**Hand-over after the visit: six-axis collaborative robot arm with a wrist camera**

The customer builds automation equipment and sells it through dealers, who put arms beside machine tools and packing benches in small factories. Their users have no robot engineers, and they share the floor with the arm. They expect to sell 600 a year.

What they need:
- 14 kg payload at the tool face, gripper included. Reach 1100 mm, from the shoulder axis to the tool's axis.
- At least 100°/s at base and shoulder and 130°/s beyond. Repeatability ±0.15 mm.
- The base must swing through more than one full turn.
- Under 36 kg, so that two people can lift it on to a bench.
- It stands on the dealers' table plate, 230 mm square: four M10 on a 177 mm circle, and two 6 mm pins on a 187 mm circle, each 9° past one of two opposite screws.
- Tool face to ISO 9409-1-50-4-M6. Grippers up to 80 mm across must clear the camera. They draw up to 1.3 A at 24 V.
- The camera must focus from 120 mm and bring its own light.
- Nothing outside that can snag. IP54, in halls up to 40 °C.
- Their control box gives 48 V, 30 A at peak and 300 W in normal work, plus 24 V for logic, a data bus, a 5 V USB port and a 48 V line through its safety relays.
- Work without a fence, under ISO 10218 and ISO/TS 15066. It must show its state near the tool.
- If power fails it holds its load. It must also be possible to free it with no supply at all.
- A dealer's technician must be able to change a failed drive on site with hand tools.

The arm without its box should cost them no more than €9,000 to make.

They have their own turning, milling, sheet-metal, welding, paint and electronics shops. Foundries, forges, moulders, extruders, printers and gear and motor makers supply them regularly.

# The design

**What the shoulder has to hold**

The worst case is the arm stretched out level. The payload alone asks 14 × 9.81 × 1.10 = 151 Nm of the shoulder. With the arm's own weight, and the wrist turned to its farthest, I estimate 263 Nm. The elbow sees about 118 Nm and the first wrist joint 24 Nm. These estimates depend on weighed parts and must be tested. Every kilogram at the wrist costs the shoulder about 10 Nm, so weight out there matters more than weight at the base.

**Closed joints, side by side**

I could carry each link in a fork, with a bearing on both sides. That is stiff, but it needs a second bearing, and a drive can't come out without opening the link. Instead each joint is a closed unit: a barrel with its output face at one end, a cap at the other and a branch at its side for the other link. The same design serves all six axes, which helps both price and service.

The links then lie beside each other. The upper arm stands 181 mm from the base axis and the forearm 50.3 mm. If the two tubes lay parallel they would still have 27 mm of air between them. The wrist steps back out to 156.3 mm, only 24.7 mm from the upper arm's plane, so with the tool pointing down the load hardly twists that tube.

Link lengths of 536.1 and 457.9 mm, plus 106 mm in the wrist, give the 1100 mm.

**Three joint sizes, not one**

A single size would be cheapest to stock. But the shoulder's reducer and motor weigh 4.26 kg against 0.93 kg for the wrist's. Three of them about a metre out would add 3 × 3.33 × 9.81 × 1.0 = 98 Nm, more than the shoulder has to spare. So there are two large joints, one medium and three small.

Planetary gears are cheaper, but one arc minute of backlash is 0.32 mm at 1.1 m. I take hollow strain wave gears, each with a crossed roller bearing that carries the link. Frameless 48 V motors sit behind them. Rated torque is motor torque × ratio × 0.75 for losses.

- **Base and shoulder:** 3 × 120 × 0.75 = 270 Nm against 263. The gear may average 281 Nm; the next smaller allows 140. The 28 A peak gives 353 Nm, which leaves 90 Nm to accelerate the stretched arm. The base carries no gravity torque when upright, but it swings everything, so it gets the same unit.
- **Elbow:** 1.65 × 100 × 0.75 = 124 Nm against 118. The gear allows 140 Nm; the wrist's would allow 51.
- **Wrist, three joints:** 0.6 × 100 × 0.75 = 45 Nm. The first needs 24 Nm. The second needs 14 × 9.81 × 0.113 = 16 Nm for the payload. The last turns about the tool's axis and needs holding torque only for loads off centre.

At 120°/s the large motors turn at 20 × 121 = 2420 rpm. The elbow and last joint reach 180°/s, the other two 150°/s.

Three hardened pins carry each joint's torque into the ring on the neighbouring link. At peak torque a 6 mm pin in the shoulder takes 353/(3 × 0.0615) = 1.9 kN, or 68 MPa. The wrist's 3 mm pins see 76 MPa.

**Feeling a collision**

Six torque sensors would measure contact best, but would take a large share of the €9,000. I estimate force from motor current instead, with encoders on both motor and output. Gear friction blurs that estimate, so contact force must be proved by test.

**Holding without power**

A full friction brake on each motor is long and hungry. Here springs lift a catch pin into a four-toothed ratchet on the motor shaft, and a solenoid, held at 1.2 W from the safety relays' line, keeps it out. Six take 7 W.

The catch rides on a disc clamped between linings, so a sudden stop slips instead of breaking the gear. In the shoulder it slips at 240 N × 0.3 × 2 faces × 29 mm = 4.2 Nm. The full load puts at most 263/121 = 2.2 Nm on it. The elbow's slips at 2.5 Nm against 1.2, the wrist's at 1.0 against 0.2.

The price is a small drop. The motor may turn a quarter turn before a tooth meets the pin: 90/121 = 0.74°, or 14 mm at full reach. The elbow can add 9 mm and the wrist 2 mm, so the tool may drop about 25 mm, and more while the disc slips. That can crush a hand under the gripper. The shoulder and elbow cause 23 mm of it, so before I release the arm, a spring-applied friction brake with hand release, which grips at any angle, must replace the catch in these two; its length, weight and holding power have to be worked out, and the elbow's weight eats into the shoulder's spare torque.

With the cap off, a red button on the solenoid's rod frees the joint by finger. Someone pinned by the arm can't wait for that, so by then each cap also needs a sealed push rod over the release, sunk flush against a chance touch. The freed link sinks, so it must still be held first, and the rod is one more seal to prove for IP54. A rod that stuck in its seal would keep the brake off: in the base the catch's springs lift the button with only about 1 N. So a return spring, and a stop that keeps the rod clear of the button, have to be worked out. In the wrist only 5.9 mm lie between button and cap, and in the shoulder and elbow the rod must meet the new brake's release. The model doesn't show either change yet: it still has the catch in the shoulder and elbow, and caps without a push rod.

**Tubes and castings**

At 600 arms a year, pressure die casting tools are hard to repay, and the hollow branches need sand cores. Housings, base and elbow bend are therefore gravity die cast in A356 and machined only at seats, faces and holes.

The upper arm swells from 109 mm at its waist to 140 mm at the shoulder, too much to turn away, so it is sand cast with a 4 mm wall. Even the full 263 Nm at the waist gives only 263,000/33,700 = 8 MPa, about a tenth of the yield strength of A356 as cast. The forearm varies by 5 mm in diameter, so it is turned from 6061 tube.

The end body joins barrel, neck and camera dome in one piece, and is investment cast. Caps and camera shells are moulded in PC-ABS. The brakes' flat parts are laser cut, which needs no press tools.

**Heat under a closed cap**

IP54 rules out open vents. The power stage of a large joint loses 6.6 W at rated torque. An aluminium bridge, 28 × 4 mm in section, leads it to the casting. I count 20 K in the metal and 7 K in the pads. With the contacts at transistors and foot I estimate 35 K above the casting, to be tested at 40 °C.

**Cables through the middle**

Slip rings would allow endless turning, but six of them for power, bus and camera cost too much. Four loose strands, two of which go on to the hand, run through centre tubes of 22 mm bore (13 mm in the wrist) and twist there. Grommets, rubber combs and clips grip them at the ends of each twisting stretch. A slack turn in the base and a coil in the hand allow ±270° at the first and last axes. After the elbow a thinner, fused pair is enough.

**The hand**

The lens sits 75 mm from the tool's axis, which leaves 46 mm to the camera's nearest side. The bought camera module focuses from 100 mm, and lamps round the lens shine through an opal plate. A lit ring behind the tool flange shows the arm's state. It carries no load, because the flange seats on metal inside it.

**Building and changing a joint**

Each joint is built and tested alone: stator, gear with motor shaft, output flange and tube, brake, encoders, boards. The arm then goes together from the base outward. A joint slides on to its ring and is held by radial screws, which a stretched rubber band hides and seals. Every strand has a plug under every cap, so one joint can be changed without rewiring the arm.

**Check against the brief**

- **Payload and reach:** reach met, 1100 mm. Payload to be tested; by estimate the shoulder has 7 Nm spare and the elbow 6 Nm. A load centred more than about 40 mm beyond the tool face must be lighter.
- **Speed:** met by the drives' ratings, 120°/s and at least 150°/s. Full-load acceleration to be tested.
- **Repeatability:** to be tested.
- **Base swing:** met, 540°.
- **Mass:** met as drawn, 32.5 kg against 36; the new brakes and push rods must stay within the 3.5 kg left.
- **Table plate:** met, the foot is 203 mm across and takes the given screws and pins.
- **Tool face and gripper:** met; an 80 mm gripper has 6 mm to the camera.
- **Tool supply:** met, 1.5 A.
- **Camera:** met, 100 mm, with its own light.
- **Nothing outside:** met for the arm's own cables, which run inside; the gripper's lead and the supply lead at the base stay outside and can snag. That is still open: both need clips or guards, which the model lacks.
- **IP54 and 40 °C:** to be tested. The base is open below and relies on the table to close it; a seal between foot and plate has to be added.
- **Supply:** 48 V met, and the other lines enter at the same base socket; the 30 A peak and the 300 W to be tested on a working cycle. Base and shoulder at peak torque and full speed would take 2 × 3.92 × 253 = 1980 W, or 41 A, so the drives must share a current limit. I have yet to ask the customer whether the box gives 2 A at 24 V and has a braking chopper.
- **Work without a fence:** not met until the drop and the slow release are mended. Contact force is still to be tested; current sensing is the weak spot.
- **State display:** met, but the neck hides the ring from the camera's side; a second light on the camera's rear, not drawn so far, must show it there.
- **Power failure:** holding met by calculation, after a drop of about 25 mm plus the disc's slip. Release works without supply, but a cap must come off first and the link must be held or slung, so it is slow. Beside people, neither the drop nor the wait for the cap will do.
- **Service:** hand tools suffice by layout; the time is to be tested.
- **Cost:** not costed; suppliers' prices and the customer's own shop work must be added up against the €9,000 before release. The shared joint design, current sensing, stock gears and modest tooling serve it.

The upper arm's even 4 mm waist is hard to feed in casting, so the first ones are X-rayed there.

design.py (build123d, millimetres) builds the pieces and their assembly, and ends with product, the parts list, where each made piece names the folder of its shop programs. Its other words: bodies: what moves as one, the first standing still; joins: how the copies of a body hold; joints: a tree, each at 0 in the pose drawn; couples: gears, screws, belts and cables; followers: pushed along until they touch; springs: their two ends; cables: drawn only; order: each copy with the way it comes from, and how far; show: about six seconds of the product at work; stands: false if it is held, hung or bolted down; mounted: what a wall, door or bench holds; part_of: the larger machine; yearly: how many are made in a year; spec: the ratings, loads, sizes and flows of such a product; drives: what moves each axis; tools: tool points with their payload. Part 1 of 4:

FILE: design.py
"""Six-axis collaborative arm with wrist camera: 14 kg payload, 1100 mm reach."""

import functools
import math
from collections import defaultdict
from types import SimpleNamespace as Sizes

from build123d import *


# ---------------------------------------------------------------- axes
SHOULDER_HEIGHT = 165.2
UPPER_ARM = 536.1
FOREARM = 457.9
WRIST_OFFSET = 156.3  # J5 beside the plane of J1
FLANGE_REACH = 113.15  # J5 to the tool face
POSE = Sizes(base=-36, lean=30, droop=15, roll=15)
COUNT = 8  # screws in each ring
GEAR_COUNT, HUB_COUNT = 12, 16  # screws in the fixed and the turning side of a hat-type gear

# ---------------------------------------------------------------- brake, encoders and boards: two kits, heights above the housing's shelf
PLATE = 1.5  # the pressure plate
RESILIENT = 1  # the resilient plate, a wave spring, as clamped
FACING = 0.5  # the friction washer on each face of the brake disc
DISC_DEPTH = RESILIENT + FACING  # from the shelf down to the disc
PRESSED = 0.2  # how far a wave spring is drawn into what it presses
SLIDE_AT, SLIDE_LIFT = 2, 2  # the sliding plate with the brake released, and how far the springs lift it
RATCHET_TEETH, CATCH_GAP = 4, 0.5
CLUTCH = Sizes(collar=0.9, wide=2.8, key=4, key_deep=1)  # the ratchet's seat on the motor shaft: its shoulder, its friction washers, and the round keyways that turn these
ARM_GAP, LUG_GAP = 1.5, 0.3  # of the lever's arms: to the guide pins' heads as these orbit, and to the pivot's lugs
LEVER_T, LEVER_BEND, LEVER_FLANGE, PIVOT_PIN = 1, 1, 6, 2.5
CATCH_PIN, GUIDE_HEAD = 6, 1.2  # lengths
GUIDE_PLAY = 0.3  # of the sliding plate on each guide pin
SPRING = Sizes(wire=0.3, fitted=DISC_DEPTH + SLIDE_AT)
CARRIER_T, BOARD_T = 2, 1.6
ENCODER_T, MOTOR_RING_T, ENCODER_LIP = 4.5, 4, 1
TUBE_BEARING_WIDTH = 4
NOTCH = 6  # width of the cast notch in the web, for the motor's lead and the friction washers' tabs
HEAD_ANGLES = (255, 15)  # read heads of the motor (below the carrier) and of the output (above it)
COLUMN_ANGLES = (60, 180, 300)
MOTOR_HEAD_PLUG = 232  # degrees
# Each trunk cable's side in a centre tube, and its y in a window. "wrist" is the thin, fused power pair that leaves the elbow.
STRANDS = {"power": (140, 12), "bus": (220, -13), "camera": (-8, None), "wrist": (290, 12)}
SOLENOID = Sizes(r=6, thread=6, pitch=0.5, neck=4, stands=1, rod=1.25, tail=4, hexagon=(10, 2.5))
SHORT_STROKE = Sizes(name="Solenoid", length=11.5, reach=8, stroke=0.6, grams=(8, 2), rating="15 N held at 1.2 W, 14 N at 0.4 mm on a 12 W pulse")
LONG_STROKE = Sizes(name="Long solenoid", length=18, reach=9, stroke=4, grams=(11, 3), rating="conical pole, 4 N held at 1.2 W, 1.2 N at 4 mm on a 12 W pulse")
RELEASE = Sizes(r=3, gap=1, proud=3.3, hole=7.5)  # the button on the solenoid's rod: over the can, over the power board, and its hole in that
# t is the sliding plate's thickness; pin is the guide pins' and the catch pin's diameter; spring is (active coils, free length); lead is the motor's flat lead (radius, thickness);
# ratchet is the thickness of the ratchet, of its friction washers and of its disc spring as clamped, and that spring's force; bridge is the lever's height over the sliding plate;
# pivot is the x of the lever's pivot: the heavy lever's lies across the shaft from its solenoid, the light one's just behind it;
# motor_plug is its width, and how far it hangs under the power board; margin is the strip along the control board's flat that is free of parts;
# dowels are the carrier's two (radius, length); tube_bearing is (name, outer radius); core is the diameter of a 48 V core, and plug how far its plug stands out of the socket.
HEAVY = Sizes(name="Heavy", strands=("power", "bus", "wrist"), shaft=17, bore=14.25, clip=(16.15, 1.5), tube=13, tube_wall=2, columns=47, board=51, board_hole=16, flat=38, spacers=(8, 12), lead=(37.5, 2.2), mouth=19,
              t=3, disc_t=2, tab=2.5, pin=4, spring=(6, 8), plate=35, plate_screws=[(36.5, a) for a in (0, 115, 245)], dowels=(39.5, 26), tube_bearing=("6705", 16), bundle=3.8, core=2.7, plug=7,
              ratchet=(2, 1, 1, 540), bridge=8.5, pivot=32, coil=LONG_STROKE, motor_plug=(21, 18), margin=4.5)
LIGHT = Sizes(name="Light", strands=("power", "bus"), shaft=11, bore=9, clip=(10.5, 1.2), tube=8, tube_wall=1.5, columns=34, board=38, board_hole=11, flat=27, spacers=(6, 6), lead=(29.2, 1.3), mouth=14.5,
              t=2, disc_t=1.5, tab=1.5, pin=3, spring=(6, 6.4), plate=27, plate_screws=[], dowels=(28.6, 22), tube_bearing=("6702", 10.5), bundle=3.3, core=1.6, plug=7.7,
              ratchet=(1.5, 0.5, 0.6, 215), bridge=7.5, pivot=-29.5, coil=SHORT_STROKE, motor_plug=(12, 9), margin=2.3)
for k in (HEAVY, LIGHT):
    k.catch, k.guides, k.disc = k.shaft + 6, k.shaft + 6.5, k.shaft + 14.5
    k.head_r = k.pin / 2 + 1  # of a guide pin
    k.arms = k.guides + k.head_r + ARM_GAP
    k.lugs = k.arms - LUG_GAP - PLATE  # they stand between the arms
    k.solenoid, k.ring = k.shaft + 12, k.shaft + 5
    k.ledge = DISC_DEPTH + k.disc_t + FACING  # depth of the brake's seat
    k.journal = k.tube - 0.5  # both ends of the centre tube
    k.nose = SLIDE_AT + k.t  # where the lever bears on the sliding plate
    k.pivot_at, k.lever_top = k.nose + 3, k.nose + k.bridge
    k.ratchet_at = k.nose + SLIDE_LIFT + GUIDE_HEAD + CATCH_GAP
    k.ratchet_t, k.lining, k.cone, k.clamp = k.ratchet
    k.clip_at = k.ratchet_at + k.ratchet_t + k.lining + k.cone
    k.carrier_at = k.lever_top + k.coil.reach - SOLENOID.stands - CARRIER_T
    k.spring_d = k.pin + 1.3
    k.axle = 2 * (k.arms + LEVER_T) + 1
    k.control_at = k.carrier_at + CARRIER_T + k.spacers[0]
    k.power_at = k.control_at + BOARD_T + k.spacers[1]
    k.comb_at = round(k.control_at + 0.5)  # top of the cable comb's post, which stands on the columns' circle toward the branch
    # Mouths of the power board's sockets: (x, y, the way they face).
    k.sockets = {f"{strand} tube": (k.mouth * math.cos(math.radians(a)), k.mouth * math.sin(math.radians(a)), a - 180) for strand, (a, _) in STRANDS.items() if strand in k.strands}
    k.sockets |= {f"{strand} window": (k.flat - 4, STRANDS[strand][1], 0) for strand in ("power", "bus")}
    k.micro_fits = ["wrist tube"] if k is HEAVY else ["power tube", "power window"]
    # The same for the control board.
    k.plugs = {"motor head": ((k.board - 6) * math.cos(math.radians(MOTOR_HEAD_PLUG)), (k.board - 6) * math.sin(math.radians(MOTOR_HEAD_PLUG)), MOTOR_HEAD_PLUG),
               "output head": (k.flat - 4 - 3 * (k is HEAVY), 8, 0), "solenoid": (-k.solenoid, 12, -90), "thermistor": (0, k.lead[0] - 10 - (k is HEAVY), 90)}

# ---------------------------------------------------------------- joints, three sizes
# A joint's frame: origin where its axis meets the branch's, z toward the cap, x along the branch.
# A seam is its height at the back, at the sides and over the branch; a blend is its width under, diagonally beside and over the branch.
# shrink is the motor shaft's radial interference on the wave generator: it drops on at 120 C. swell is how far that widens the magnets' seat, which is turned so much smaller.
# drive_pin is (diameter, length, radius of its circle); pair is the 48 V pair in the centre tube, and the kit whose cores and plugs it has.
LARGE = Sizes(
    name="Large", r=75, waist=75.8, waist_z=-18, out=100.2, rim=10.4, band=9.6, band_t=2, branch=80.8, top=97.1,
    blend=(4.5, 13, 2.5), low_seam=(19.5, 58, 78), high_seam=(42.6, 68, 82.5), cap_edge=8, dish_r=57, notch=9.5,
    cap_screws=[(64.5, a) for a in (40, 140, 220, 320)],
    # Inside: a size 32 strain wave gear and a 115 mm frameless motor
    kit=HEAVY, wall=4.5, backing=3, cap_wall=3, posts=(70,), pilot=57, link_bolts=66, link_screw=("ISO4762", 6, 12, 8), link_seal=73, radial_screw=(4, 12), radials=16, drive_pin=(6, 14, 61.5), brake_force=240, pair=("power", HEAVY),
    hub=68, hub_top=20, hub_screw=(5, 20), gear=32, ratio=120, gear_r=71, gear_bolts=66, gear_screw=(5, 50), gear_long=44,
    spline=(41, 55, 9), spline_bolts=50, wave=(18, 22.5, 13), bearing=("6809", 29), cover_t=5, stator=57.5, stator_long=38, rotor=(26, 35), web=8, sleeve=69, shrink=0.03, swell=0.025)
MEDIUM = Sizes(
    name="Medium", r=58.7, waist=59.6, waist_z=-12, out=81.5, rim=10, band=7.5, band_t=1.5, branch=68, top=78,
    blend=(4.5, 10, 2.5), low_seam=(3, 37, 63.5), high_seam=(19.5, 48, 67), cap_edge=7, dish_r=44, notch=8.5,
    cap_screws=[(50.5, a) for a in (40, 140, 220, 320)],
    # Inside: a size 25 gear and an 85 mm motor
    kit=HEAVY, wall=4, backing=4.5, cap_wall=2.6, posts=(55,), pilot=45, link_bolts=51.5, link_screw=("ISO4762", 4, 12, 7), link_seal=57, radial_screw=(3, 10), radials=16, drive_pin=(5, 12, 47.5), brake_force=145, pair=("wrist", LIGHT),
    hub=52.5, hub_top=18, hub_screw=(4, 20), gear=25, ratio=100, gear_r=55, gear_bolts=51, gear_screw=(4, 40), gear_long=37,
    spline=(32, 42.5, 8), spline_bolts=38.5, wave=(14.5, 17.5, 10), bearing=("6807", 23.5), cover_t=4, stator=42.5, stator_long=28, rotor=(21, 26.5), web=6, sleeve=54.5, shrink=0.025, swell=0.02)
SMALL = Sizes(
    name="Small", r=42.5, waist=44.5, waist_z=12, out=54.5, rim=4, band=6.3, band_t=1.2, branch=51.5, top=59.3,
    blend=(1.4, 8, 3), low_seam=(7, 33.5, 46), high_seam=(17, 38, 48.5), cap_edge=6.5, dish_r=32, notch=7.5,
    cap_screws=[(LIGHT.columns, 0), (37.5, 120), (37.5, 255)],
    # Inside: a size 17 gear and a 60 mm motor
    kit=LIGHT, wall=3, backing=0, cap_wall=2.4, posts=(LIGHT.comb_at, 12), pilot=31.5, link_bolts=37, link_screw=("ISO7380", 3, 8, 6), link_seal=40.5, radial_screw=(2.5, 8), radials=8, drive_pin=(3, 8, 33.5), brake_force=72, pair=("power", LIGHT),
    hub=37.5, hub_top=10.5, hub_screw=(3, 16), gear=17, ratio=100, gear_r=40, gear_bolts=37, gear_screw=(3, 30), gear_long=28.5,
    spline=(22, 30, 6.5), spline_bolts=27, wave=(9.5, 12.5, 7), bearing=("6805", 18.5), cover_t=3, stator=30, stator_long=19.5, rotor=(15, 18.5), web=5, sleeve=38, shrink=0.02, swell=0.015)
for j in (LARGE, MEDIUM, SMALL):
    j.foot = j.rim + j.band - j.out  # the housing's open end
    j.gear_at = j.hub_top - j.out
    j.shoulder = j.gear_at + j.gear_long + j.cover_t  # the gear is screwed against it
    j.stator_at = j.shoulder + 0.5
    j.shelf = j.stator_at + j.stator_long + 0.5 + j.web
    j.shelf_r = max(r for r, _ in j.cap_screws) + 3
    j.turns = round(j.stator_long / 4.5)  # the winding's overhang at each end
    j.post = sum(j.posts)
    j.cross_pin_at = j.stator_at + j.turns + 2.5
    j.collar = j.rim + j.band - 0.3
    j.radial_at = (j.rim + j.collar) / 2
    j.lap = j.hub_top + j.spline[2] - j.gear_screw[0] - 0.5  # the collar goes on inside the housing, up to the gear's screw heads
    j.hub_bottom = j.hub_top - (14 if j is SMALL else 20)
DISH = 1  # depth of the hollow in each cap
LIP = 1.5  # the cap's lip inside the crescent
BACKING = Sizes(gap=0.4, into_cap=2, reach=0.3)  # the housing's wall behind a wide crescent, out to that share of its radius toward the branch
BEAD = Sizes(high=0.7, inset=0.6)  # the crescent's sealing bead, drawn into the housing's rim
# Each band is drawn as it is moulded, its whole section 1 % nearer the axis than it sits: stretched on its seat it lies flush, with its lip on the face beside it.
BAND = Sizes(stretch=0.01, lip=0.8, relief=0.75, squeeze=0.3)
SEAL = Sizes(cord=1, wide=1.5, deep=0.8)  # every O-ring and its groove
WASHER = 0.5
CROSS_PIN = 2  # between motor shaft and wave generator
PRESS = 0.02  # radial interference of the centre tube in the output flange
BEARING_WIDTH, WAVE_WASHER = 7, 0.6
CHAMFER = 0.5
LEAD_IN = 1  # of the arm tubes' bores
SLIP = 0.03  # off the radius of every pilot
BOND = 0.03  # the gap for glue
DOWEL = Sizes(d=3, long=8, angle=11.25)  # clocks each ring and adapter
DRIVE_PIN_ANGLES = (0, 135, 225)  # uneven, so that a joint goes on one way only
TUBE_KEY = Sizes(at=2.5, proud=3, slot=4.5, wide=DOWEL.d + 0.05)  # a dowel in each adapter, and the slot in the tube's end that it clocks
ZERO_MARK = Sizes(angle=292.5, z=2, d=1.5, deep=0.8)  # the dot on each bright ring
RING_LINE = Sizes(z=3, wide=0.5, deep=0.3)  # the fine groove round the elbow's bright ring
CHANNEL = Sizes(floor=61, wide=30)  # cable way in the large housing's branch
HEAT_BRIDGE = Sizes(wide=28, t=4, gap=1.5, foot=13, rib=1.5, screws=(8, 9))  # from the power stage to the large housing's shelf; screws are (aside, along the foot)
HEAT_PAD = Sizes(long=20, wide=6, t=2, fitted=1.5, rows=6, fet=1)  # one on each row of transistors, which lie that far from the motor's pins and stand that high
SIGNAL_CABLE = 3
COUPLER = (10, 5, 4)
CLIP = Sizes(wall=1, wide=6, gap=3.5)  # the P-clips that hold the trunk at its two ends
GRIP = 0.8  # a rubber seat's size over its strand's
# The cable comb: its faces from the top of its post, its gap to the boards' flat, its rim beyond the strands, its pocket over the post, the notch before the output head's socket,
# and the ring that is moulded into it (diameter, bore, length)
COMB = Sizes(under=-3.5, top=2.5, wide=36, gap=0.2, rim=1.3, pocket=6.2, notch=(4, 8), ring=(7, 3.2, 3))

# ---------------------------------------------------------------- base
BASE_R, BASE_RIM = 101.5, 15
BASE_HEIGHT = SHOULDER_HEIGHT - LARGE.out
BASE_WALL, BASE_TOP = 6, 15
BASE_BOLTS, BASE_PINS = 88.5, (93.5, (54, 234))
POCKET = Sizes(at=123.5, long=45, wide=27, draft=1.7, blend=2.5, angles=(45, 135, 225, 315))  # half axes of an ellipse, how much it widens to the top, and the radius of its edge in the cone
INLET = Sizes(z=30.5, face=82.5, back=85, half=16, wall=12, seat=28, thread=20, pitch=1.5)  # a niche with the socket for the lead from the control box
BASE_CLIP = Sizes(r=63, angle=180, d=6.4)  # under the top wall; it squeezes a bundle of 6.9

# ---------------------------------------------------------------- arm tubes: rows of (distance from the joint, radius)
UPPER_ROWS = [(100.3, 70.1), (120, 65.1), (150, 59.1), (180, 56), (220, 54.9), (280, 54.7), (345, 55.1), (405, 56.5), (449.4, 58.1)]
UPPER_WALL = 4
FORE_ROWS = [(81.6, 42.8), (237, 40.2), (393.1, 42.8)]
FORE_BORE = 37.5
# An adapter carries a tube on a branch: its rim, the band's seat on the tube, the tube's bore, its screws, how far the radial ones lie from the tube's end, and the angles of its key and of the dots on its rim.
SHOULDER_END = Sizes(name="Shoulder", joint=LARGE, rim=7.6, r=72.9, seat=68.5, spigot=63.5, long=11.5, floor=4, screw=(6, 12), radial_screw=(4, 12), radials=16, radial_at=7, key=0, marks=())
ELBOW_END = Sizes(name="Elbow", joint=MEDIUM, rim=7, r=58.6, seat=56.7, spigot=52, long=11.5, floor=3, screw=(4, 10), radial_screw=(4, 12), radials=16, radial_at=7, key=180, marks=())
FORE_END = Sizes(name="Forearm", joint=SMALL, rim=3.3, r=42.7, seat=41.4, spigot=38, long=9.8, floor=2, screw=(3, 8), radial_screw=(3, 10), radials=16, radial_at=6.4, key=0, marks=(90, 270))
# The bend: rows of (angle about its inner corner, nearest and farthest distance from that corner, half width).
BEND_END = 66.2
BEND_ROWS = [(15, 6.9, 118, 57.2), (30, 6.3, 108.3, 54.6), (45, 6, 100.2, 51.2), (60, 6, 95, 47.8), (75, 6.3, 92.4, 44.8)]
BEND_WALL, BEND_FLANGE = 4, 12

# ---------------------------------------------------------------- end module: z = 0 is its face toward J6, x points to the camera
END_LENGTH = FLANGE_REACH - SMALL.out
END_BODY, FLANGE_PLATE = 43.9, 8.1
FLANGE_PILOT = 1.3
LIGHT_RING = Sizes(high=3.6, wall=2.2, seal=41, groove=0.7, play=0.1)  # it floats between two O-rings, with that play to each metal face
REBATE = LIGHT_RING.high + 2 * LIGHT_RING.play
LIGHT_STRIP = Sizes(r=39.2, t=0.9, wide=3.4, notch=4)  # right behind the ring; its lead passes a notch at the neck
TOOL = Sizes(boss=31.5, recess=15.75, deep=6, bolts=25, screw=6, pin=6)  # ISO 9409-1-50-4-M6
FLANGE_SCREWS = (36.6, (30, 120, 210, 300))
BUTTON = Sizes(angle=61, z=-24, thread=10, dish=14)
TOOL_SOCKETS = Sizes(angles=(-72, -100), z=-20)  # M8 sockets of IEC 61076-2-104
NECK_ROWS = [(33, 25.5, -3), (39, 20.8, -7), (44.5, 19, -9), (50, 20, -8), (57, 23, -6)]  # (x, half width, top)
TUNNEL = Sizes(d=11, z=-20, slope=25, long=24)  # the cables' way through the neck
FLANGE_DOWEL = 150  # degrees, on the screws' circle
TOOL_BOARD = Sizes(r=30, holes=21, angles=(67, 157, 293), spacer=5)
TOOL_CLIP = Sizes(angle=TOOL_BOARD.angles[1], post=10, d=4.8, turn=25)  # on a post over the tool board, turned toward the bus socket; it squeezes two cables of 3
COIL = Sizes(turns=3, pitch=3.3, top=-8.5, r=20)  # the slack of the two cables that reach the hand

# ---------------------------------------------------------------- camera: z = 0 is its face, x points away from the arm
LENS_OFFSET, LENS_REACH = 75, 165.5
CAMERA_SEAM = LENS_REACH - SMALL.out - END_BODY
BEZEL, BEZEL_EDGE, FACE_T = 7, 1, 2
# Rows of (distance behind the face, toward the arm, away from it, half width).
CAMERA_ROWS = [(0, 26, 25.3, 31.3), (BEZEL, 26.4, 26, 31.7), (37, 27.9, 28.4, 33.1), (CAMERA_SEAM, 29, 29.7, 34)]
DOME_ROWS = [CAMERA_ROWS[-1], (80, 28.7, 29.3, 33.8), (92, 27.6, 28, 33), (103, 24.6, 24.8, 30.8), (110.5, 20, 20, 27.2), (115.8, 13.8, 13.8, 21.8), (118.5, 7.5, 7.5, 15.5)]
CAMERA_FULLNESS = 3
CAMERA_WALL, DOME_WALL = 2, 3
GASKET = Sizes(t=1.2, deep=0.8, outer=1.2, inner=3, play=0.2)  # foam in both seams of the camera, measured in from its outside
GROOVE = Sizes(x=-14, y=17.8, corner=6, end=61, screw=(-19.5, 22.5))
CAMERA_DOWELS = Sizes(d=2, long=8, at=[(-15, 25.5), (-15, -25.5)])  # across the rear seam
FACE_SCREWS = [(x, s * y) for x, y in ((17.5, 19.6), (-20.3, 13)) for s in (1, -1)]
HOOD, WINDOW, SPOT = 12, 9, (11.5, -24, 3.5)
LIGHT_BOARD = Sizes(r=(10, 19), holes=15, lead=15.5)
KEY_STRIP = Sizes(wide=21, start=CAMERA_SEAM + 6, t=1, keys=(-9, 0, 9))

WRIST = SMALL.out + SMALL.branch
ARM_OFFSET = LARGE.out + LARGE.branch
BEND_DEPTH = ARM_OFFSET - MEDIUM.out - (WRIST_OFFSET - WRIST)
UPPER_ENDS = (LARGE.branch + SHOULDER_END.rim, UPPER_ARM - MEDIUM.branch - ELBOW_END.rim)
FORE_ENDS = (BEND_END + FORE_END.rim, FOREARM - SMALL.branch - FORE_END.rim)
RING_ANGLES = [360 / COUNT * (i + 0.5) for i in range(COUNT)]
RADIAL_ANGLES = {8: [45 * i for i in range(8)], 16: [22.5 * (i + 0.5) for i in range(16)]}  # by their number: between the axial screws
GEAR_ANGLES = [360 / GEAR_COUNT * (i + 0.5) for i in range(GEAR_COUNT)]
HUB_ANGLES = [360 / HUB_COUNT * (i + 0.5) for i in range(HUB_COUNT)]

# Metric screws: pitch, clearance hole, counterbore, countersunk head.
PITCH = {2: 0.4, 2.5: 0.45, 3: 0.5, 4: 0.7, 5: 0.8, 6: 1, 10: 1.5}
CLEAR = {2: 2.4, 2.5: 2.9, 3: 3.4, 4: 4.5, 5: 5.5, 6: 6.6, 10: 11}
COUNTERBORE = {3: 6, 4: 8, 5: 9.5, 6: 11}
SUNK_HEAD = 2.24
POINT = 0.3  # a twist drill's point, over its diameter


# ================================================================ outer shapes
def on_circle(r, angle, z=0):
    return (r * math.cos(math.radians(angle)), r * math.sin(math.radians(angle)), z)


def girth(j, z):
    """Radius of a joint's barrel, which swells gently toward its waist."""
    return j.waist - (j.waist - j.r) * ((z - j.waist_z) / (j.foot - j.waist_z)) ** 2


def parabola(a, middle, b):
    """The curve from a to b that passes through middle half way."""
    return Edge.make_bezier(a, Vector(middle) * 2 - (Vector(a) + Vector(b)) / 2, b)


def flank(j, z0, z1, inset=0):
    """The barrel's outline at the back, in the plane XZ."""
    return parabola(*[(inset - girth(j, z), 0, z) for z in (z0, (z0 + z1) / 2, z1)])


def barrel(j, z0, z1, inset=0):
    side = flank(j, z0, z1, inset)
    return Solid.revolve(Face(Wire([side, *Wire.make_polygon([side @ 1, (0, 0, z1), (0, 0, z0), side @ 0], close=False).edges()])), 360, Axis.Z)


def seam_height(j, seam, x):
    back, side, front = seam
    return side + (front - back) / 2 * x / j.waist + ((front + back) / 2 - side) * (x / j.waist) ** 2


def above(j, seam, lift=0):
    """All that lies on the cap's side of a seam."""
    far = j.waist + 45
    line = parabola(*[(x, -far, seam_height(j, seam, x) + lift) for x in (-far, 0, far)])
    sky = Wire.make_polygon([line @ 1, (far, -far, 200), (-far, -far, 200), line @ 0], close=False)
    return Solid.extrude(Face(Wire([line, *sky.edges()])), (0, 2 * far, 0))


def saddle_point(j, angle, t):
    """A point of the blend that leaves the branch's rim (t = 0) and runs out on the barrel (t = 1)."""
    c, s = math.cos(angle), math.sin(angle)
    below, slant, over = j.blend
    reach = j.r + (girth(j, 0) - j.r - 0.15) * c * c + (below + over + (over - below) * s) / 2 * s * s + slant * (0.35 * (2 * s * c) ** 2 + 0.65 * (2 * s * c) ** 4) * (0.35 + 0.7 * s * s)
    on_barrel = lambda q: math.sqrt(girth(j, q * s) ** 2 - (q * c) ** 2)
    land = on_barrel(reach)
    rise = (on_barrel(reach - 0.001) - land) * 1000 * (reach - j.r)
    knee = land + rise
    along, out = [(1 - t) ** 2 * a + 2 * t * (1 - t) * b + t * t * e for a, b, e in ((j.branch, knee, land), (j.r, j.r, reach))]
    return Vector(along, out * c, out * s)


def tee(j, past=0):
    """The housing's outside: the barrel, and the branch blended into it."""
    count = 96
    rings = [Wire([Edge.make_spline([saddle_point(j, math.tau * (i / count - 0.25), t) for i in range(count)], periodic=True, parameters=list(range(count + 1)))]) for t in (0, 0.25, 0.5, 0.75, 1)]
    blend = Shell.make_loft(rings).face()
    mouth, runout = blend.edges().filter_by(lambda e: e.is_closed).sort_by(SortBy.LENGTH)
    round_side = Face.revolve(flank(j, j.foot - past, j.top), 360, Axis.Z)
    rest = max(round_side.split_by_perimeter(Wire([runout]), Keep.BOTH), key=lambda f: f.area)
    ends = [Face(Wire([e])) for e in (mouth, *round_side.edges().filter_by(lambda e: e.is_closed))]
    return Solid(Shell([*rest.faces(), blend, *ends])).fix()


def dome(j, inset=0):
    """The cap's outside (or, inset, its inside), continued down to the waist."""
    top, side = j.top - inset, flank(j, j.waist_z, j.top - inset, inset)
    crown = Wire.make_polygon([side @ 1, (-j.dish_r, 0, top), (2 - j.dish_r, 0, top - DISH), (0, 0, top - DISH), (0, 0, j.waist_z), side @ 0], close=False)
    outline = Face(Wire([side, *crown.edges()]))
    corner = outline.vertices().group_by(Axis.Z)[-1].sort_by(Axis.X)[0]
    return Solid.revolve(outline.fillet_2d(j.cap_edge - inset, [corner]), 360, Axis.Z)


def bend_body(inset=0):
    """The elbow bend: z = 0 is its face toward J3, x = BEND_END its face toward the forearm."""
    rows = [(0, BEND_END - MEDIUM.r, BEND_END + MEDIUM.r, MEDIUM.r), *BEND_ROWS, (90, BEND_DEPTH - SMALL.r, BEND_DEPTH + SMALL.r, SMALL.r)]
    rings = []
    for angle, near, far, half in rows:
        c, s, _ = on_circle(1, angle)
        plane = Plane(Vector(BEND_END, 0, 0) + Vector(-c, 0, -s) * (near + far) / 2, x_dir=(c, 0, s), z_dir=(s, 0, -c))
        points = [plane.from_local_coords(((far - near - 2 * inset) / 2 * x, (half - inset) * y)) for x, y, _ in (on_circle(1, 10 * k) for k in range(36))]
        rings.append(Wire([Edge.make_spline(points, periodic=True, parameters=list(range(37)))]))
    return Solid.make_loft(rings)


def camera_ring(row, inset=0):
    """One section of the camera: a full oval round the lens axis."""
    z, near, far, half = row
    points = []
    for x, y, _ in (on_circle(1, 180 + 11.25 * k) for k in range(32)):
        k = (abs(x) ** CAMERA_FULLNESS + abs(y) ** CAMERA_FULLNESS) ** (-1 / CAMERA_FULLNESS)
        points.append(((far - near) / 2 + ((far + near) / 2 - inset) * k * x, (half - inset) * k * y, z))
    return Wire([Edge.make_spline(points, periodic=True, parameters=list(range(33)))])


def camera_loft(rows, inset=0):
    return Solid.make_loft([camera_ring(row, inset) for row in rows])


# ================================================================ outlines and holes
def bevelled(points):
    """An outline of (r, z) corners; a third number chamfers that corner."""
    out = []
    for before, p, after in zip(points[-1:] + points[:-1], points, points[1:] + points[:1]):
        if len(p) == 2:
            out.append(p)
            continue
        for q in (before, after):
            t = p[2] / math.dist(p[:2], q[:2])
            out.append((p[0] + (q[0] - p[0]) * t, p[1] + (q[1] - p[1]) * t))
    return out


def half_section(points):
    with BuildSketch(Plane.XZ) as outline:
        Polygon(*bevelled(points), align=None)
    return outline.sketch


def turned(points):
    return Solid.revolve(Face(Wire.make_polygon([(r, 0, z) for r, z in bevelled(points)])), 360, Axis.Z)


def sleeve(inner, outer, z0, z1):
    return [(inner, z0), (outer, z0), (outer, z1), (inner, z1)]


UP, DOWN = (0, 0, 1), (0, 0, -1)


def drilled(at, along, d, depth, blind=False, **more):
    """A hole from at along a way: depth is that of its full diameter."""
    return Sizes(**{"at": tuple(at), "along": tuple(along), "d": d, "depth": depth, "blind": blind, "tap": 0, "counterbore": None, "countersink": 0, "ream": 0} | more)


def tapped(at, along, size, grip, blind=True, pitch=None, **more):
    pitch = pitch or PITCH[size]
    thread = round(grip + 1.6 * pitch, 1) if blind else grip
    return drilled(at, along, round(size - pitch, 2), round(thread + 1.7 * pitch, 1) if blind else grip, blind, tap=size, thread=thread, pitch=pitch, **more)


def reamed(at, along, size, depth, blind=True):
    return drilled(at, along, round((size - 0.1) * 20) / 20, depth + 0.7 * blind, blind, ream=size, thread=depth)


def inward(angle):
    return on_circle(-1, angle)


def hole_shape(h):
    point = POINT * h.d if h.blind else 0
    wide = (h.tap or h.ream or h.d) / 2
    mouth = [(wide, -0.1)]
    if h.counterbore:
        mouth = [(h.counterbore[0] / 2, -0.1), (h.counterbore[0] / 2, h.counterbore[1]), (wide, h.counterbore[1])]
    if h.countersink:
        mouth = [(h.countersink / 2 + 1, -1), (wide, h.countersink / 2 - wide)]
    end = h.depth + (0 if h.blind else 0.1)
    bottom = [(wide, h.thread), (h.d / 2, h.thread), (h.d / 2, end)] if h.blind and wide > h.d / 2 else [(wide, end)]
    return Plane(h.at, z_dir=h.along) * turned([(0, mouth[0][1]), *mouth, *bottom, (0, end + point)])


def drill(holes):
    """Cuts the holes into the piece that is being built."""
    add([hole_shape(h) for h in holes], mode=Mode.SUBTRACT)


def threads(holes):
    return [{"male": False, "d": h.tap, "pitch": h.pitch, "from": list(h.at), "to": list(Vector(h.at) + Vector(h.along) * h.thread)} for h in holes if h.tap]


def face_holes(j, place):
    """The screw ring and dowel hole of a face that takes an output ring or an adapter; place has z out of the face."""
    plane = Plane(place)
    at, way = lambda a: plane.from_local_coords(on_circle(j.link_bolts, a)), -plane.z_dir
    _, size, _, grip = j.link_screw
    return [*(tapped(at(a), way, size, grip) for a in RING_ANGLES), reamed(at(DOWEL.angle), way, DOWEL.d, DOWEL.long / 2 + 1.5)]


def pilot_bore(j, place):
    r = j.pilot
    return place * turned([(0, 1), (r + CHAMFER + 1, 1), (r, -CHAMFER), (r, -3), (0, -3)])


def frame(origin, x_dir, z_dir):
    return Location(Plane(origin, x_dir=x_dir, z_dir=z_dir))


def branch_face(j):
    return frame((j.branch, 0, 0), (0, 1, 0), (1, 0, 0))


# ================================================================ base
BASE_FACE = Pos(0, 0, BASE_HEIGHT)


def pocket(angle, grown=0):
    """The hollow over a mounting screw; grown, the wall behind it."""
    levels = ((-5 if grown else BASE_RIM, grown), (BASE_HEIGHT, grown + POCKET.draft + 0.1 * grown))
    return Rot(0, 0, angle) * Solid.make_loft([Wire.make_ellipse(POCKET.long + more, POCKET.wide + more, Plane((POCKET.at, 0, z))) for z, more in levels], ruled=True)


def base_hollow():
    under = BASE_HEIGHT - BASE_TOP
    slope = (BASE_R - LARGE.r) / (BASE_HEIGHT - BASE_RIM)
    room = turned([(0, -4), (BASE_R - BASE_WALL - 0.5, -4), (BASE_R - BASE_WALL - 1.5, BASE_RIM - 1), (LARGE.r + slope * BASE_TOP - BASE_WALL - 1, under), (0, under)])
    return room.cut(*[pocket(a, BASE_WALL - 1) for a in POCKET.angles], niche(BASE_WALL - 1, INLET.wall))


def niche(grown=0, behind=0):
    """The hollow in the cone that keeps the socket inside its outline; grown, the wall round it."""
    with BuildPart() as hollow:
        for z, draft in ((-5 if grown else BASE_RIM, 0), (BASE_HEIGHT, POCKET.draft + 0.1 * grown)):
            with BuildSketch(Plane.XY.offset(z)):
                with Locations((0, INLET.back - behind - draft)):
                    RectangleRounded(2 * (INLET.half + grown + draft), 60, 2 + grown, align=(Align.CENTER, Align.MIN))
        loft(ruled=True)
    return hollow.part


def base_holes():
    return Sizes(
        top=face_holes(LARGE, BASE_FACE),
        foot=[*(drilled(on_circle(BASE_BOLTS, a), UP, CLEAR[10], BASE_RIM) for a in POCKET.angles), *(reamed(on_circle(BASE_PINS[0], a), UP, 6, BASE_RIM, blind=False) for a in BASE_PINS[1])],
        clip=[tapped(on_circle(BASE_CLIP.r, BASE_CLIP.angle, BASE_HEIGHT - BASE_TOP), UP, 3, 6.5)],
        inlet=[tapped((0, INLET.back, INLET.z), (0, -1, 0), INLET.thread, INLET.wall + 3, blind=False, pitch=INLET.pitch, counterbore=(INLET.seat, INLET.back - INLET.face))])


def base_outside():
    with BuildPart() as cone:
        revolve(half_section([(0, 0), (BASE_R, 0), (BASE_R - 0.4, BASE_RIM), (LARGE.r, BASE_HEIGHT), (0, BASE_HEIGHT)]), axis=Axis.Z)
        add([pocket(a) for a in POCKET.angles], mode=Mode.SUBTRACT)
        fillet(cone.edges().filter_by(GeomType.BSPLINE).filter_by(lambda e: BASE_RIM + 5 < e.center().Z), POCKET.blend)
        add(niche(), mode=Mode.SUBTRACT)
    return cone.part


def make_base():
    with BuildPart() as base:
        add(base_outside())
        add(base_hollow(), mode=Mode.SUBTRACT)
        add(turned([(0, 40), (LARGE.pilot, 40), (LARGE.pilot, BASE_HEIGHT - CHAMFER), (LARGE.pilot + CHAMFER + 1, BASE_HEIGHT + 1), (0, BASE_HEIGHT + 1)]), mode=Mode.SUBTRACT)
        drill([h for group in vars(base_holes()).values() for h in group])
    return base.part


# ================================================================ joint: housing, cap, crescent, band
def housing_bores(j):
    """What the lathe cuts, as (r, z) from the foot upward: gear seat, stator seat, web, brake seat."""
    stack, web, seat = j.stator_at + j.stator_long - j.turns, j.shelf - j.web, j.shelf - j.kit.ledge
    hole, recess = j.kit.guides + 2, j.kit.disc + 0.2
    return [(j.gear_r + CHAMFER, j.foot), (j.gear_r, j.foot + CHAMFER), (j.gear_r, j.shoulder), (j.stator + CHAMFER, j.shoulder), (j.stator, j.shoulder + CHAMFER), (j.stator, stack),
            (j.stator - 0.8, stack), (j.stator - 0.8, web), (hole, web), (hole, seat), (recess, seat), (recess, j.shelf)]


def backing(j):
    """The wall that stands behind the crescent and pilots the cap."""
    inset = j.cap_wall + BACKING.gap
    wall = barrel(j, j.shelf, j.top, inset) - barrel(j, j.shelf - 1, j.top + 1, inset + j.backing) - above(j, j.high_seam, BACKING.into_cap)
    return wall & Solid.make_box(200, 200, 200, Plane((BACKING.reach * j.r - 200, -100, -50)))


def lead_notch(j):
    """The motor's plug comes up through the web's bore, and its lead is then laid into this notch."""
    lead, thick = j.kit.lead
    with BuildPart() as notch:
        with BuildSketch(Plane.XY.offset(j.shelf - j.web - 2.5)):
            RectangleRounded(NOTCH, lead + 1.5 * thick + 0.5, 1, align=(Align.CENTER, Align.MIN))
        extrude(amount=j.web + 5)
    return notch.part


def rear_room(j):
    """All that is open behind the shelf: the room for brake and boards, and what lies beyond the slanted rim."""
    shelf = j.shelf + 1  # as cast; the lathe takes it down as far out as the cap's posts
    beyond = above(j, j.low_seam)
    if j.low_seam[0] < j.shelf:
        beyond -= Solid.make_cylinder(girth(j, j.shelf) - j.cap_wall - 0.7, shelf + 50, Plane((0, 0, -50)))
    room = beyond + barrel(j, shelf, j.top, j.wall)
    return room - backing(j) if j.backing else room


def branch_room(j):
    """The cored hollow of the branch, which opens into the rear room as the cables' window."""
    bosses = j.shoulder + j.gear_screw[1] - (j.gear_long - j.spline[2] + j.cover_t) + 6
    keep = turned([(0, -j.out), (j.gear_r + j.wall, -j.out), (j.gear_r + j.wall, bosses - 4), (j.sleeve, bosses + 1), (j.sleeve, j.shelf + 2), (0, j.shelf + 2)])
    if j is LARGE:
        keep -= Solid.make_box(30, CHANNEL.wide, 60, Plane((CHANNEL.floor, -CHANNEL.wide / 2, bosses + 3)))
    return Solid.make_cylinder(j.pilot - 1.5, j.branch + 20, Plane((0, 0, 0), x_dir=(0, 0, -1), z_dir=(1, 0, 0))) - keep


def carrier_dowels(k):
    return [on_circle(k.dowels[0], a)[:2] for a in COLUMN_ANGLES[::2]]


def heat_bridge_screws():
    aside, along = HEAT_BRIDGE.screws
    return [(side * aside, HEAVY.board + HEAT_BRIDGE.gap + along) for side in (1, -1)]


def housing_holes(j):
    size, length = j.gear_screw
    open_below = j.kit.columns < j.stator
    return Sizes(
        gear=[tapped(on_circle(j.gear_bolts, a, j.shoulder), UP, size, length - (j.gear_long - j.spline[2] + j.cover_t)) for a in GEAR_ANGLES],
        shelf=[*(tapped(on_circle(j.kit.columns, a, j.shelf), DOWN, 3, j.web if open_below else 5, blind=not open_below) for a in COLUMN_ANGLES),
               *([tapped((j.kit.columns, 0, j.shelf), DOWN, 3, j.web, blind=False)] if j is LARGE else []),  # the cable comb's post
               *(tapped(on_circle(r, a, j.shelf), DOWN, 3, j.web, blind=False) for r, a in j.kit.plate_screws),
               *(tapped(on_circle(r, a, j.shelf), DOWN, 3, 5) for r, a in j.cap_screws),
               *(tapped((x, y, j.shelf), DOWN, 3, 6) for x, y in heat_bridge_screws() if j is LARGE),
               *(reamed((x, y, j.shelf), DOWN, DOWEL.d, DOWEL.long / 2) for x, y in carrier_dowels(j.kit))],
        branch=face_holes(j, branch_face(j)))


def make_housing(j):
    with BuildPart() as housing:
        add(tee(j))
        add(rear_room(j), mode=Mode.SUBTRACT)
        add(branch_room(j), mode=Mode.SUBTRACT)
        add(Solid.make_cylinder(j.shelf_r, j.top, Plane((0, 0, j.shelf))), mode=Mode.SUBTRACT)
        add(lead_notch(j), mode=Mode.SUBTRACT)
        bores = housing_bores(j)
        revolve(half_section([(0, j.foot - 1), (bores[0][0] + 1, j.foot - 1), *bores[1:-1], (bores[-1][0], j.shelf + 1), (0, j.shelf + 1)]), axis=Axis.Z, mode=Mode.SUBTRACT)
        add(pilot_bore(j, branch_face(j)), mode=Mode.SUBTRACT)
        drill([h for group in vars(housing_holes(j)).values() for h in group])
    return housing.part


def notch(j, r, angle, floor, width):
    """A round-ended slot from a cap screw out through the cap's edge, widening upward."""
    with BuildPart() as slot:
        with BuildSketch(Plane.XY.offset(floor).rotated((0, 0, angle))):
            SlotCenterPoint((r + 10, 0), (r, 0), width)
        extrude(amount=14, taper=-1.5)
    return slot.part

def cap_outside(j):
    floor = j.shelf + j.post + j.cap_wall
    return dome(j).cut(*[notch(j, r, a, floor, j.notch) for r, a in j.cap_screws])


def make_cap(j):
    under = j.shelf + j.post
    with BuildPart() as cap:
        add(cap_outside(j))
        add(dome(j, j.cap_wall).cut(*[notch(j, r, a, under, j.notch + 3.6) for r, a in j.cap_screws]), mode=Mode.SUBTRACT)
        add(above(j, j.high_seam, -LIP), mode=Mode.INTERSECT)
        add(barrel(j, j.waist_z, j.top, -2) - barrel(j, j.waist_z - 1, j.top + 1, j.cap_wall / 2) - above(j, j.high_seam), mode=Mode.SUBTRACT)
        with Locations(*[on_circle(r, a, under + j.cap_wall / 2) for r, a in j.cap_screws]):
            Cylinder(CLEAR[3] / 2, j.cap_wall + 1, mode=Mode.SUBTRACT)
    return cap.part


def bead(j):
    return (barrel(j, -10, j.top, BEAD.inset) - barrel(j, -11, j.top + 1, j.cap_wall - BEAD.inset)) & above(j, j.low_seam, -BEAD.high)


def make_crescent(j):
    """The gasket between housing and cap."""
    with BuildPart() as crescent:
        add(barrel(j, -10, j.top) - barrel(j, -11, j.top + 1, j.cap_wall))
        add(above(j, j.low_seam), mode=Mode.INTERSECT)
        add(bead(j))
        add(above(j, j.high_seam), mode=Mode.SUBTRACT)
        add(barrel(j, -11, j.top + 1, j.cap_wall / 2) & above(j, j.high_seam, -LIP), mode=Mode.SUBTRACT)
    return crescent.part


def band_outline(seat, wide, plain, lipped):
    """A band from its plain edge at z = 0 to the edge with the sealing lip; seat, plain and lipped are its radii as it sits."""
    under, root, tip = round(BAND.stretch * seat, 1), wide - BAND.relief, wide + BAND.squeeze
    fitted = [(seat, 0), (plain, 0), (lipped, wide), (lipped - 0.2, tip), (lipped - BAND.lip, tip), (lipped - BAND.lip - 0.2, root), (seat, root)]
    return [(r - under, z) for r, z in fitted]


def joint_band_outline(j):
    """Its greased lip wipes the housing's foot."""
    return band_outline(j.r - j.band_t, j.band, j.r, j.r)


def seal_groove(r, z, way, deep=SEAL.deep):
    """The groove for an O-ring, in a face that looks along way."""
    return turned(sleeve(r - SEAL.wide / 2, r + SEAL.wide / 2, z - deep * way, z + 0.1 * way))


def make_turned(outline):
    """A plain piece of revolution."""
    with BuildPart() as piece:
        revolve(half_section(outline), axis=Axis.Z)
    return piece.part


# ================================================================ joint: output side; z = 0 is the output face
def ring_outline(j):
    """Three dowels carry the torque from the flange; the radial screws draw the collar tight on it and carry the tilt."""
    pilot, seat, lap = j.pilot - SLIP, j.r - j.band_t, j.gear_r - 0.3
    return [(j.pilot - 2.5, -2), (pilot, -2, CHAMFER), (pilot, 0), (j.r - SLIP, 0, 0.3), (j.r - SLIP, j.rim, 0.3), (seat, j.rim), (seat, j.collar), (lap, j.collar), (lap, j.lap, 0.3),
            (j.hub, j.lap, CHAMFER), (j.hub, j.rim), (j.pilot - 2.5, j.rim)]


def drive_pins(j):
    """Their places in the face between ring and flange, clear of the radial screws."""
    return [on_circle(j.drive_pin[2], a + 56.25 * (j is SMALL), j.rim) for a in DRIVE_PIN_ANGLES]


def ring_holes(j):
    _, size, length, grip = j.link_screw
    radial, (pin, long, _) = j.radial_screw[0], j.drive_pin
    return Sizes(
        top=[drilled(on_circle(j.link_bolts, a, j.lap), DOWN, CLEAR[size], j.lap, counterbore=(COUNTERBORE[size], j.lap - length + grip)) for a in RING_ANGLES],
        pins=[reamed(p, DOWN, pin - 0.02, long / 2, blind=long / 2 < j.rim) for p in drive_pins(j)],
        under=[reamed(on_circle(j.link_bolts, DOWEL.angle), UP, DOWEL.d + 0.05, DOWEL.long / 2)],
        radial=[*(drilled(on_circle(j.r - j.band_t, a, j.radial_at), inward(a), CLEAR[radial], j.r - j.band_t - j.hub + 0.3, countersink=SUNK_HEAD * radial) for a in RADIAL_ANGLES[j.radials]),
                drilled(on_circle(j.r, ZERO_MARK.angle, ZERO_MARK.z), inward(ZERO_MARK.angle), ZERO_MARK.d, ZERO_MARK.deep, blind=True)])


def make_output_ring(j):
    with BuildPart() as ring:
        revolve(half_section(ring_outline(j)), axis=Axis.Z)
        add(seal_groove(j.link_seal, 0, -1), mode=Mode.SUBTRACT)
        if j is MEDIUM:
            revolve(half_section(sleeve(j.r - RING_LINE.deep, j.r + 1, RING_LINE.z, RING_LINE.z + RING_LINE.wide)), axis=Axis.Z, mode=Mode.SUBTRACT)
        drill([h for group in vars(ring_holes(j)).values() for h in group])
    return ring.part


def flange_outline(j):
    r, seat, tube, boss = j.hub - SLIP, j.bearing[1], j.kit.journal - PRESS, j.bearing[1] + 3.5
    floor, lip = j.hub_top - BEARING_WIDTH, j.hub_top + 2
    return [(j.kit.tube - j.kit.tube_wall, j.hub_bottom, 1), (j.kit.tube + 3, j.hub_bottom), (boss, min(floor - 3.5, j.rim - 1)), (boss, j.rim), (r, j.rim, CHAMFER), (r, lip, 0.3), (j.spline[1], lip, CHAMFER), (j.spline[1], j.hub_top),
            (seat, j.hub_top, CHAMFER), (seat, floor), (seat - 2, floor), (seat - 2, floor - 1), (tube, floor - 1, CHAMFER), (tube, j.hub_bottom + 1.5), (j.kit.tube - j.kit.tube_wall, j.hub_bottom + 1.5)]


def flange_holes(j):
    size, (radial, length), (pin, long, _) = j.hub_screw[0], j.radial_screw, j.drive_pin
    return Sizes(
        under=[drilled(on_circle(j.spline_bolts, a, j.rim), UP, CLEAR[size], j.hub_top - j.rim, counterbore=(COUNTERBORE[size], size + 0.3)) for a in HUB_ANGLES],
        pins=[reamed(p, UP, pin + 0.02, long / 2 + 0.7) for p in drive_pins(j)],
        radial=[tapped(on_circle(j.hub - SLIP, a, j.radial_at), inward(a), radial, length - (j.r - j.band_t - j.hub)) for a in RADIAL_ANGLES[j.radials]])


def make_output_flange(j):
    with BuildPart() as flange:
        revolve(half_section(flange_outline(j)), axis=Axis.Z)
        drill([h for group in vars(flange_holes(j)).values() for h in group])
    return flange.part


def tube_length(j):
    """The centre tube reaches from the output flange through the output encoder's ring."""
    return round(j.shelf + j.out + j.kit.carrier_at + CARRIER_T + ENCODER_T + 0.5 - j.hub_bottom - 1.5, 1)


def tube_outline(j):
    """One journal is pressed into the output flange; the other has a shoulder for the rear bearing, and behind that a smaller seat on which the encoder ring is bonded."""
    k, end = j.kit, tube_length(j)
    inner, front, rear = k.tube - k.tube_wall, j.hub_top - BEARING_WIDTH - j.hub_bottom - 2, end - CARRIER_T - ENCODER_T - 0.5
    ring_seat, ring_at = k.journal - BOND, rear + TUBE_BEARING_WIDTH
    return [(inner, 0, 0.2), (k.journal, 0, 0.3), (k.journal, front), (k.tube, front), (k.tube, rear), (k.journal, rear), (k.journal, ring_at - 0.3), (ring_seat, ring_at), (ring_seat, end, 0.3), (inner, end, 0.4)]


# ================================================================ joint: gear and motor; z = 0 is the gear's output face
def seal_radius(j, rear):
    return j.spline[1] + 2.5 if rear else j.spline[0] + 1.5


def make_circular_spline(j):
    inner, outer, thick = j.spline
    with BuildPart() as spline:
        revolve(half_section([(inner, 0), (outer - SLIP, 0, 0.3), (outer - SLIP, thick), (inner, thick)]), axis=Axis.Z)
        add(seal_groove(seal_radius(j, False), 0, -1), mode=Mode.SUBTRACT)
        drill([drilled(on_circle(j.spline_bolts, a), UP, CLEAR[j.hub_screw[0]], thick) for a in HUB_ANGLES])
    return spline.part


def raceway(j, play):
    """The crossed rollers' track, between the two rings of the output bearing."""
    r, middle = j.spline[1] + play, (j.spline[2] + j.gear_long - 3) / 2
    return [(r, middle - 3), (r + 3, middle), (r, middle + 3)]


def inner_race_holes(j):
    size, length = j.hub_screw
    grip = length - (j.hub_top - j.rim - size - 0.3) - j.spline[2]
    return [tapped(on_circle(j.spline_bolts, a, j.spline[2]), UP, size, grip) for a in HUB_ANGLES]


def make_inner_race(j):
    inner, outer, start = j.spline
    with BuildPart() as race:
        revolve(half_section([(inner + 0.5, start), (outer, start), *raceway(j, 0), (outer, j.gear_long - 3.5), (inner + 0.5, j.gear_long - 3.5)]), axis=Axis.Z)
        drill(inner_race_holes(j))
    return race.part


def gear_holes(j, z, depth):
    return [drilled(on_circle(j.gear_bolts, a, z), UP, CLEAR[j.gear_screw[0]], depth) for a in GEAR_ANGLES]


def make_outer_race(j):
    inner, start, end = j.spline[1] + 0.05, j.spline[2], j.gear_long - 3
    with BuildPart() as race:
        revolve(half_section([(inner, start), (j.gear_r - SLIP, start, 0.3), (j.gear_r - SLIP, end), (inner, end), *raceway(j, 0.05)[::-1]]), axis=Axis.Z)
        drill(gear_holes(j, start, end - start))
    return race.part


def make_flexspline(j):
    r, brim, top = j.spline[0] - 0.1, j.gear_long - 3, j.gear_long
    with BuildPart() as hat:
        revolve(half_section([(r - 0.6, 1), (r, 1), (r, brim), (j.gear_r - SLIP, brim), (j.gear_r - SLIP, top, 0.3), (j.spline[1], top), (j.spline[1], brim + 0.6), (r - 0.6, brim + 0.6)]), axis=Axis.Z)
        add(seal_groove(seal_radius(j, True), top, 1), mode=Mode.SUBTRACT)
        drill(gear_holes(j, brim, 3))
    return hat.part


def rear_bearing_at(j):
    return j.gear_long + j.cover_t - 1.2 - WAVE_WASHER - BEARING_WIDTH


def wave_end(j):
    return j.gear_long + j.cover_t + 0.5 + j.wave[2] + 3


def make_wave_generator(j):
    """The hollow input shaft with its oval cam and thin bearing, drawn round. The open slot in its end takes the motor shaft's pin."""
    (bore, shaft, wide), cam = j.wave, j.spline[0] - 0.75
    with BuildPart() as wave:
        revolve(half_section([(bore, -BEARING_WIDTH), (shaft, -BEARING_WIDTH, 0.3), (shaft, 0), (shaft + 1.5, 0), (shaft + 1.5, 1.5), (cam, 1.5), (cam, 1.5 + wide), (shaft + 1.5, 1.5 + wide),
                              (shaft + 1.5, rear_bearing_at(j)), (shaft, rear_bearing_at(j)), (shaft, wave_end(j), CHAMFER), (bore, wave_end(j))]), axis=Axis.Z)
        with BuildSketch(Plane.YZ):
            half, end = CROSS_PIN / 2 + 0.03, wave_end(j)
            side = [(half, j.cross_pin_at - j.gear_at - 1.5), (half, end - 1), (half + 1.5, end + 0.5)]
            Polygon(*side, *((-y, z) for y, z in side[::-1]), align=None)
        extrude(amount=shaft + 1, dir=(1, 0, 0), mode=Mode.SUBTRACT)
    return wave.part


def bearing_outline(bore, outside, wide, outer):
    """One ring of a ball bearing; the balls are drawn as a ridge on the inner one."""
    land, ridge = (1.9, 1) if wide > TUBE_BEARING_WIDTH else (1.2, 0.6)
    split, middle = bore + land + 0.02 * outer, wide / 2
    track = [(split, 0), (split, middle - ridge), (split + ridge, middle), (split, middle + ridge), (split, wide)]
    return [*track, (outside, wide, 0.3), (outside, 0, 0.3)][::-1] if outer else [*track, (bore, wide), (bore, 0)]


def cover_outline(j):
    seat, r, face, top, low = j.bearing[1], j.gear_r - SLIP, j.gear_long, j.gear_long + j.cover_t, rear_bearing_at(j)
    return [(seat, low, CHAMFER), (seat + 2.2, low, 0.3), (seat + 2.2, face), (r, face, 0.3), (r, top, CHAMFER), (seat - 2.2, top), (seat - 2.2, top - 1.2), (seat, top - 1.2)]


def cover_holes(j):
    return gear_holes(j, j.gear_long, j.cover_t)


def make_bearing_cover(j):
    with BuildPart() as cover:
        revolve(half_section(cover_outline(j)), axis=Axis.Z)
        drill(cover_holes(j))
    return cover.part


def stator_outline(j):
    bore, r, end = j.rotor[1] + 0.5, j.stator - BOND, j.stator_long
    return [(bore + 1, 0), (r - 1, 0), (r - 1, j.turns), (r, j.turns), (r, end - j.turns), (r - 1, end - j.turns), (r - 1, end), (bore + 1, end), (bore + 1, end - j.turns), (bore, end - j.turns), (bore, j.turns), (bore + 1, j.turns)]


def rotor_span(j):
    return j.stator_at + j.turns - 1, j.stator_at + j.stator_long - j.turns + 1


def shaft_groove(j):
    start = j.shelf + j.kit.clip_at
    return start - 0.1, start + j.kit.clip[1]


def ratchet_seat(j):
    return j.shelf + j.kit.ratchet_at - j.kit.lining


def keyways(k):
    return [(0, side * (k.shaft - CLUTCH.key_deep + CLUTCH.key / 2)) for side in (1, -1)]


def magnet_seat(j):
    return j.rotor[0] - BOND - j.swell


def shaft_outline(j):
    """In the joint's frame: shrunk on the wave generator, it carries magnets and ratchet, and behind the circlip's groove a smaller seat on which the encoder ring is bonded."""
    k, seat, (low, high), end = j.kit, magnet_seat(j), rotor_span(j), j.shelf + j.kit.carrier_at - 0.5 - ENCODER_LIP
    press, stop, step = j.wave[1] - j.shrink, j.gear_at + wave_end(j), high + 2
    ring_seat, groove = k.shaft - BOND, shaft_groove(j)
    inside = [(k.bore, step - 3), (press - 1.5, step - 3), (press - 1.5, stop)] if press - k.bore > 4 else [(k.bore, stop)]
    return [(press, j.stator_at, CHAMFER), (seat + 1, j.stator_at, 0.3), (seat + 1, low), (seat, low), (seat, step, CHAMFER), (k.shaft + CLUTCH.collar, step), (k.shaft + CLUTCH.collar, ratchet_seat(j)),
            (k.shaft, ratchet_seat(j)), (k.shaft, groove[0]), (ring_seat, groove[1]), (ring_seat, end, CHAMFER), (k.bore, end, 0.3), *inside, (press, stop)]


def cross_pin_hole(j):
    """The pin is pressed in first, and clocks the hot shaft as it drops on. The magnets are bonded when it is cold again."""
    return reamed((magnet_seat(j), 0, j.cross_pin_at), inward(0), CROSS_PIN - 0.02, j.rotor[0] - j.wave[1] + 0.2, blind=False)


def make_motor_shaft(j):
    k = j.kit
    with BuildPart() as shaft:
        revolve(half_section(shaft_outline(j)), axis=Axis.Z)
        revolve(half_section(sleeve(k.clip[0], k.shaft + 1, *shaft_groove(j))), axis=Axis.Z, mode=Mode.SUBTRACT)
        with Locations(*[(x, y, ratchet_seat(j)) for x, y in keyways(k)]):
            Cylinder(CLUTCH.key / 2, 12, align=(Align.CENTER, Align.CENTER, Align.MIN), mode=Mode.SUBTRACT)
        drill([cross_pin_hole(j)])
    return shaft.part


# ================================================================ joint: brake, encoders, boards; z = 0 is the shelf
GUIDE_ANGLES = (45, 135, 225, 315)
CATCH_ANGLE = 0
LUG = Sizes(half=3, radius=1.2)


def disc_holes(k):
    return [tapped(on_circle(k.guides, a, k.disc_t), DOWN, k.pin - 1, k.disc_t, blind=False) for a in GUIDE_ANGLES]


def make_brake_disc(k):
    with BuildPart() as disc:
        with BuildSketch():
            Circle(k.disc)
            Circle(k.shaft + 2, mode=Mode.SUBTRACT)
        extrude(amount=k.disc_t)
        drill(disc_holes(k))
    return disc.part


def make_friction_washer(k):
    """Its tab lies in the web's notch, so that only the lining rubs, and only on the disc."""
    with BuildPart() as washer:
        with BuildSketch():
            Circle(k.disc)
            Rectangle(NOTCH - 1, k.disc + k.tab, align=(Align.CENTER, Align.MIN))
            Circle(k.guides + 3.5, mode=Mode.SUBTRACT)
        extrude(amount=FACING)
    return washer.part


def pressure_plate_sketch(k, wing):
    """The flat of the pressure plate; wing is how far the two pivot lugs reach."""
    root = k.lugs - LUG.radius
    held = [*((k.columns, a) for a in COLUMN_ANGLES), *k.plate_screws]
    with BuildSketch() as plate:
        Circle(k.plate)
        for r, a in held:
            with Locations(Rot(0, 0, a) * Pos(r - 10, 0)):
                SlotCenterToCenter(20, 8)
        with Locations((k.pivot - math.copysign(7 - LUG.half, k.pivot), 0)):
            Rectangle(14, 2 * root - 3)
        with Locations((k.pivot, 0)):
            Rectangle(2 * LUG.half, 2 * (root + wing))
        Circle(k.guides + 3.5, mode=Mode.SUBTRACT)
        with Locations(*[on_circle(r, a)[:2] for r, a in held], *carrier_dowels(k)):
            Circle(CLEAR[3] / 2, mode=Mode.SUBTRACT)
    return plate.sketch


def bent_leg(inner, z, way, t, radius, end):
    """In the plane YZ: a quarter bend that leaves a sheet at y = inner - radius, and the leg after it. z is the sheet's inner face."""
    centre = (inner - radius, z + way * radius)
    with BuildSketch(Plane.YZ) as leg:
        with Locations(centre):
            Circle(radius + t)
            Circle(radius, mode=Mode.SUBTRACT)
            Rectangle(10, 10, align=(Align.MIN, Align.MAX if way > 0 else Align.MIN), mode=Mode.INTERSECT)
        if end != centre[1]:
            with Locations((inner + t / 2, (centre[1] + end) / 2)):
                Rectangle(t, abs(end - centre[1]))
        mirror(about=Plane.YZ)
    return leg.sketch


def lug_holes(k):
    outer = k.lugs + PLATE
    return [reamed((k.pivot, side * outer, k.pivot_at), (0, -side, 0), PIVOT_PIN - 0.02, PLATE, blind=False) for side in (1, -1)]


def make_pressure_plate(k):
    with BuildPart() as plate:
        extrude(pressure_plate_sketch(k, 0), amount=PLATE)
        extrude(Pos(k.pivot, 0, 0) * bent_leg(k.lugs, PLATE, 1, PLATE, LUG.radius, k.pivot_at + LUG.half), amount=LUG.half, both=True)
        drill(lug_holes(k))
    return plate.part


def slide_holes(k):
    return [*(drilled(on_circle(k.guides, a, k.t), DOWN, k.pin + GUIDE_PLAY, k.t) for a in GUIDE_ANGLES), reamed(on_circle(k.catch, CATCH_ANGLE, k.t), DOWN, k.pin - 0.02, k.t, blind=False)]


def slide_sketch(k):
    with BuildSketch() as plate:
        Circle(k.arms + 1.5)
        Circle(k.guides - k.pin / 2 - 1.4, mode=Mode.SUBTRACT)
        with Locations(on_circle(k.catch, CATCH_ANGLE)[:2]):
            Circle(k.catch - k.shaft - 2 * CLUTCH.collar)
    return plate.sketch


def make_sliding_plate(k):
    with BuildPart() as plate:
        extrude(slide_sketch(k), amount=k.t)
        drill(slide_holes(k))
    return plate.part


def ratchet_sketch(k):
    """Its bore is round: only friction drives it."""
    root, tip = k.catch - k.pin / 2 - 0.6, k.catch + k.pin / 2
    with BuildSketch() as wheel:
        with PolarLocations(0, RATCHET_TEETH, start_angle=45):
            Rectangle(tip, 5, align=(Align.MIN, Align.CENTER))
        Circle(root)
        fillet(wheel.vertices(), 1)
        Circle(k.shaft + 0.1, mode=Mode.SUBTRACT)
    return wheel.sketch


def make_ratchet(k):
    with BuildPart() as wheel:
        extrude(ratchet_sketch(k), amount=k.ratchet_t)
    return wheel.part


def make_ratchet_washer(k):
    """Its two tabs lie in the shaft's keyways, so that only the lining rubs, and only on the ratchet."""
    with BuildPart() as washer:
        with BuildSketch():
            Circle(k.shaft + CLUTCH.wide)
            with BuildSketch(mode=Mode.SUBTRACT):
                Circle(k.shaft + 0.1)
                with Locations(*keyways(k)):
                    Circle(CLUTCH.key / 2 - 0.1, mode=Mode.SUBTRACT)
        extrude(amount=k.lining)
    return washer.part


def make_circlip(k):
    groove, t = k.clip
    with BuildPart() as clip:
        with BuildSketch():
            Circle(k.shaft + 2.2)
            with Locations(*[on_circle(k.shaft + 1.7, side * 3 / k.shaft * 57)[:2] for side in (1, -1)]):
                Circle(2)
                Circle(0.9, mode=Mode.SUBTRACT)
            Circle(groove, mode=Mode.SUBTRACT)
            Rectangle(40, 1.6, align=(Align.MIN, Align.CENTER), mode=Mode.SUBTRACT)
        extrude(amount=t)
    return clip.part


def bridge_span(k):
    return -k.solenoid - 2.5, -k.shaft - 7.5
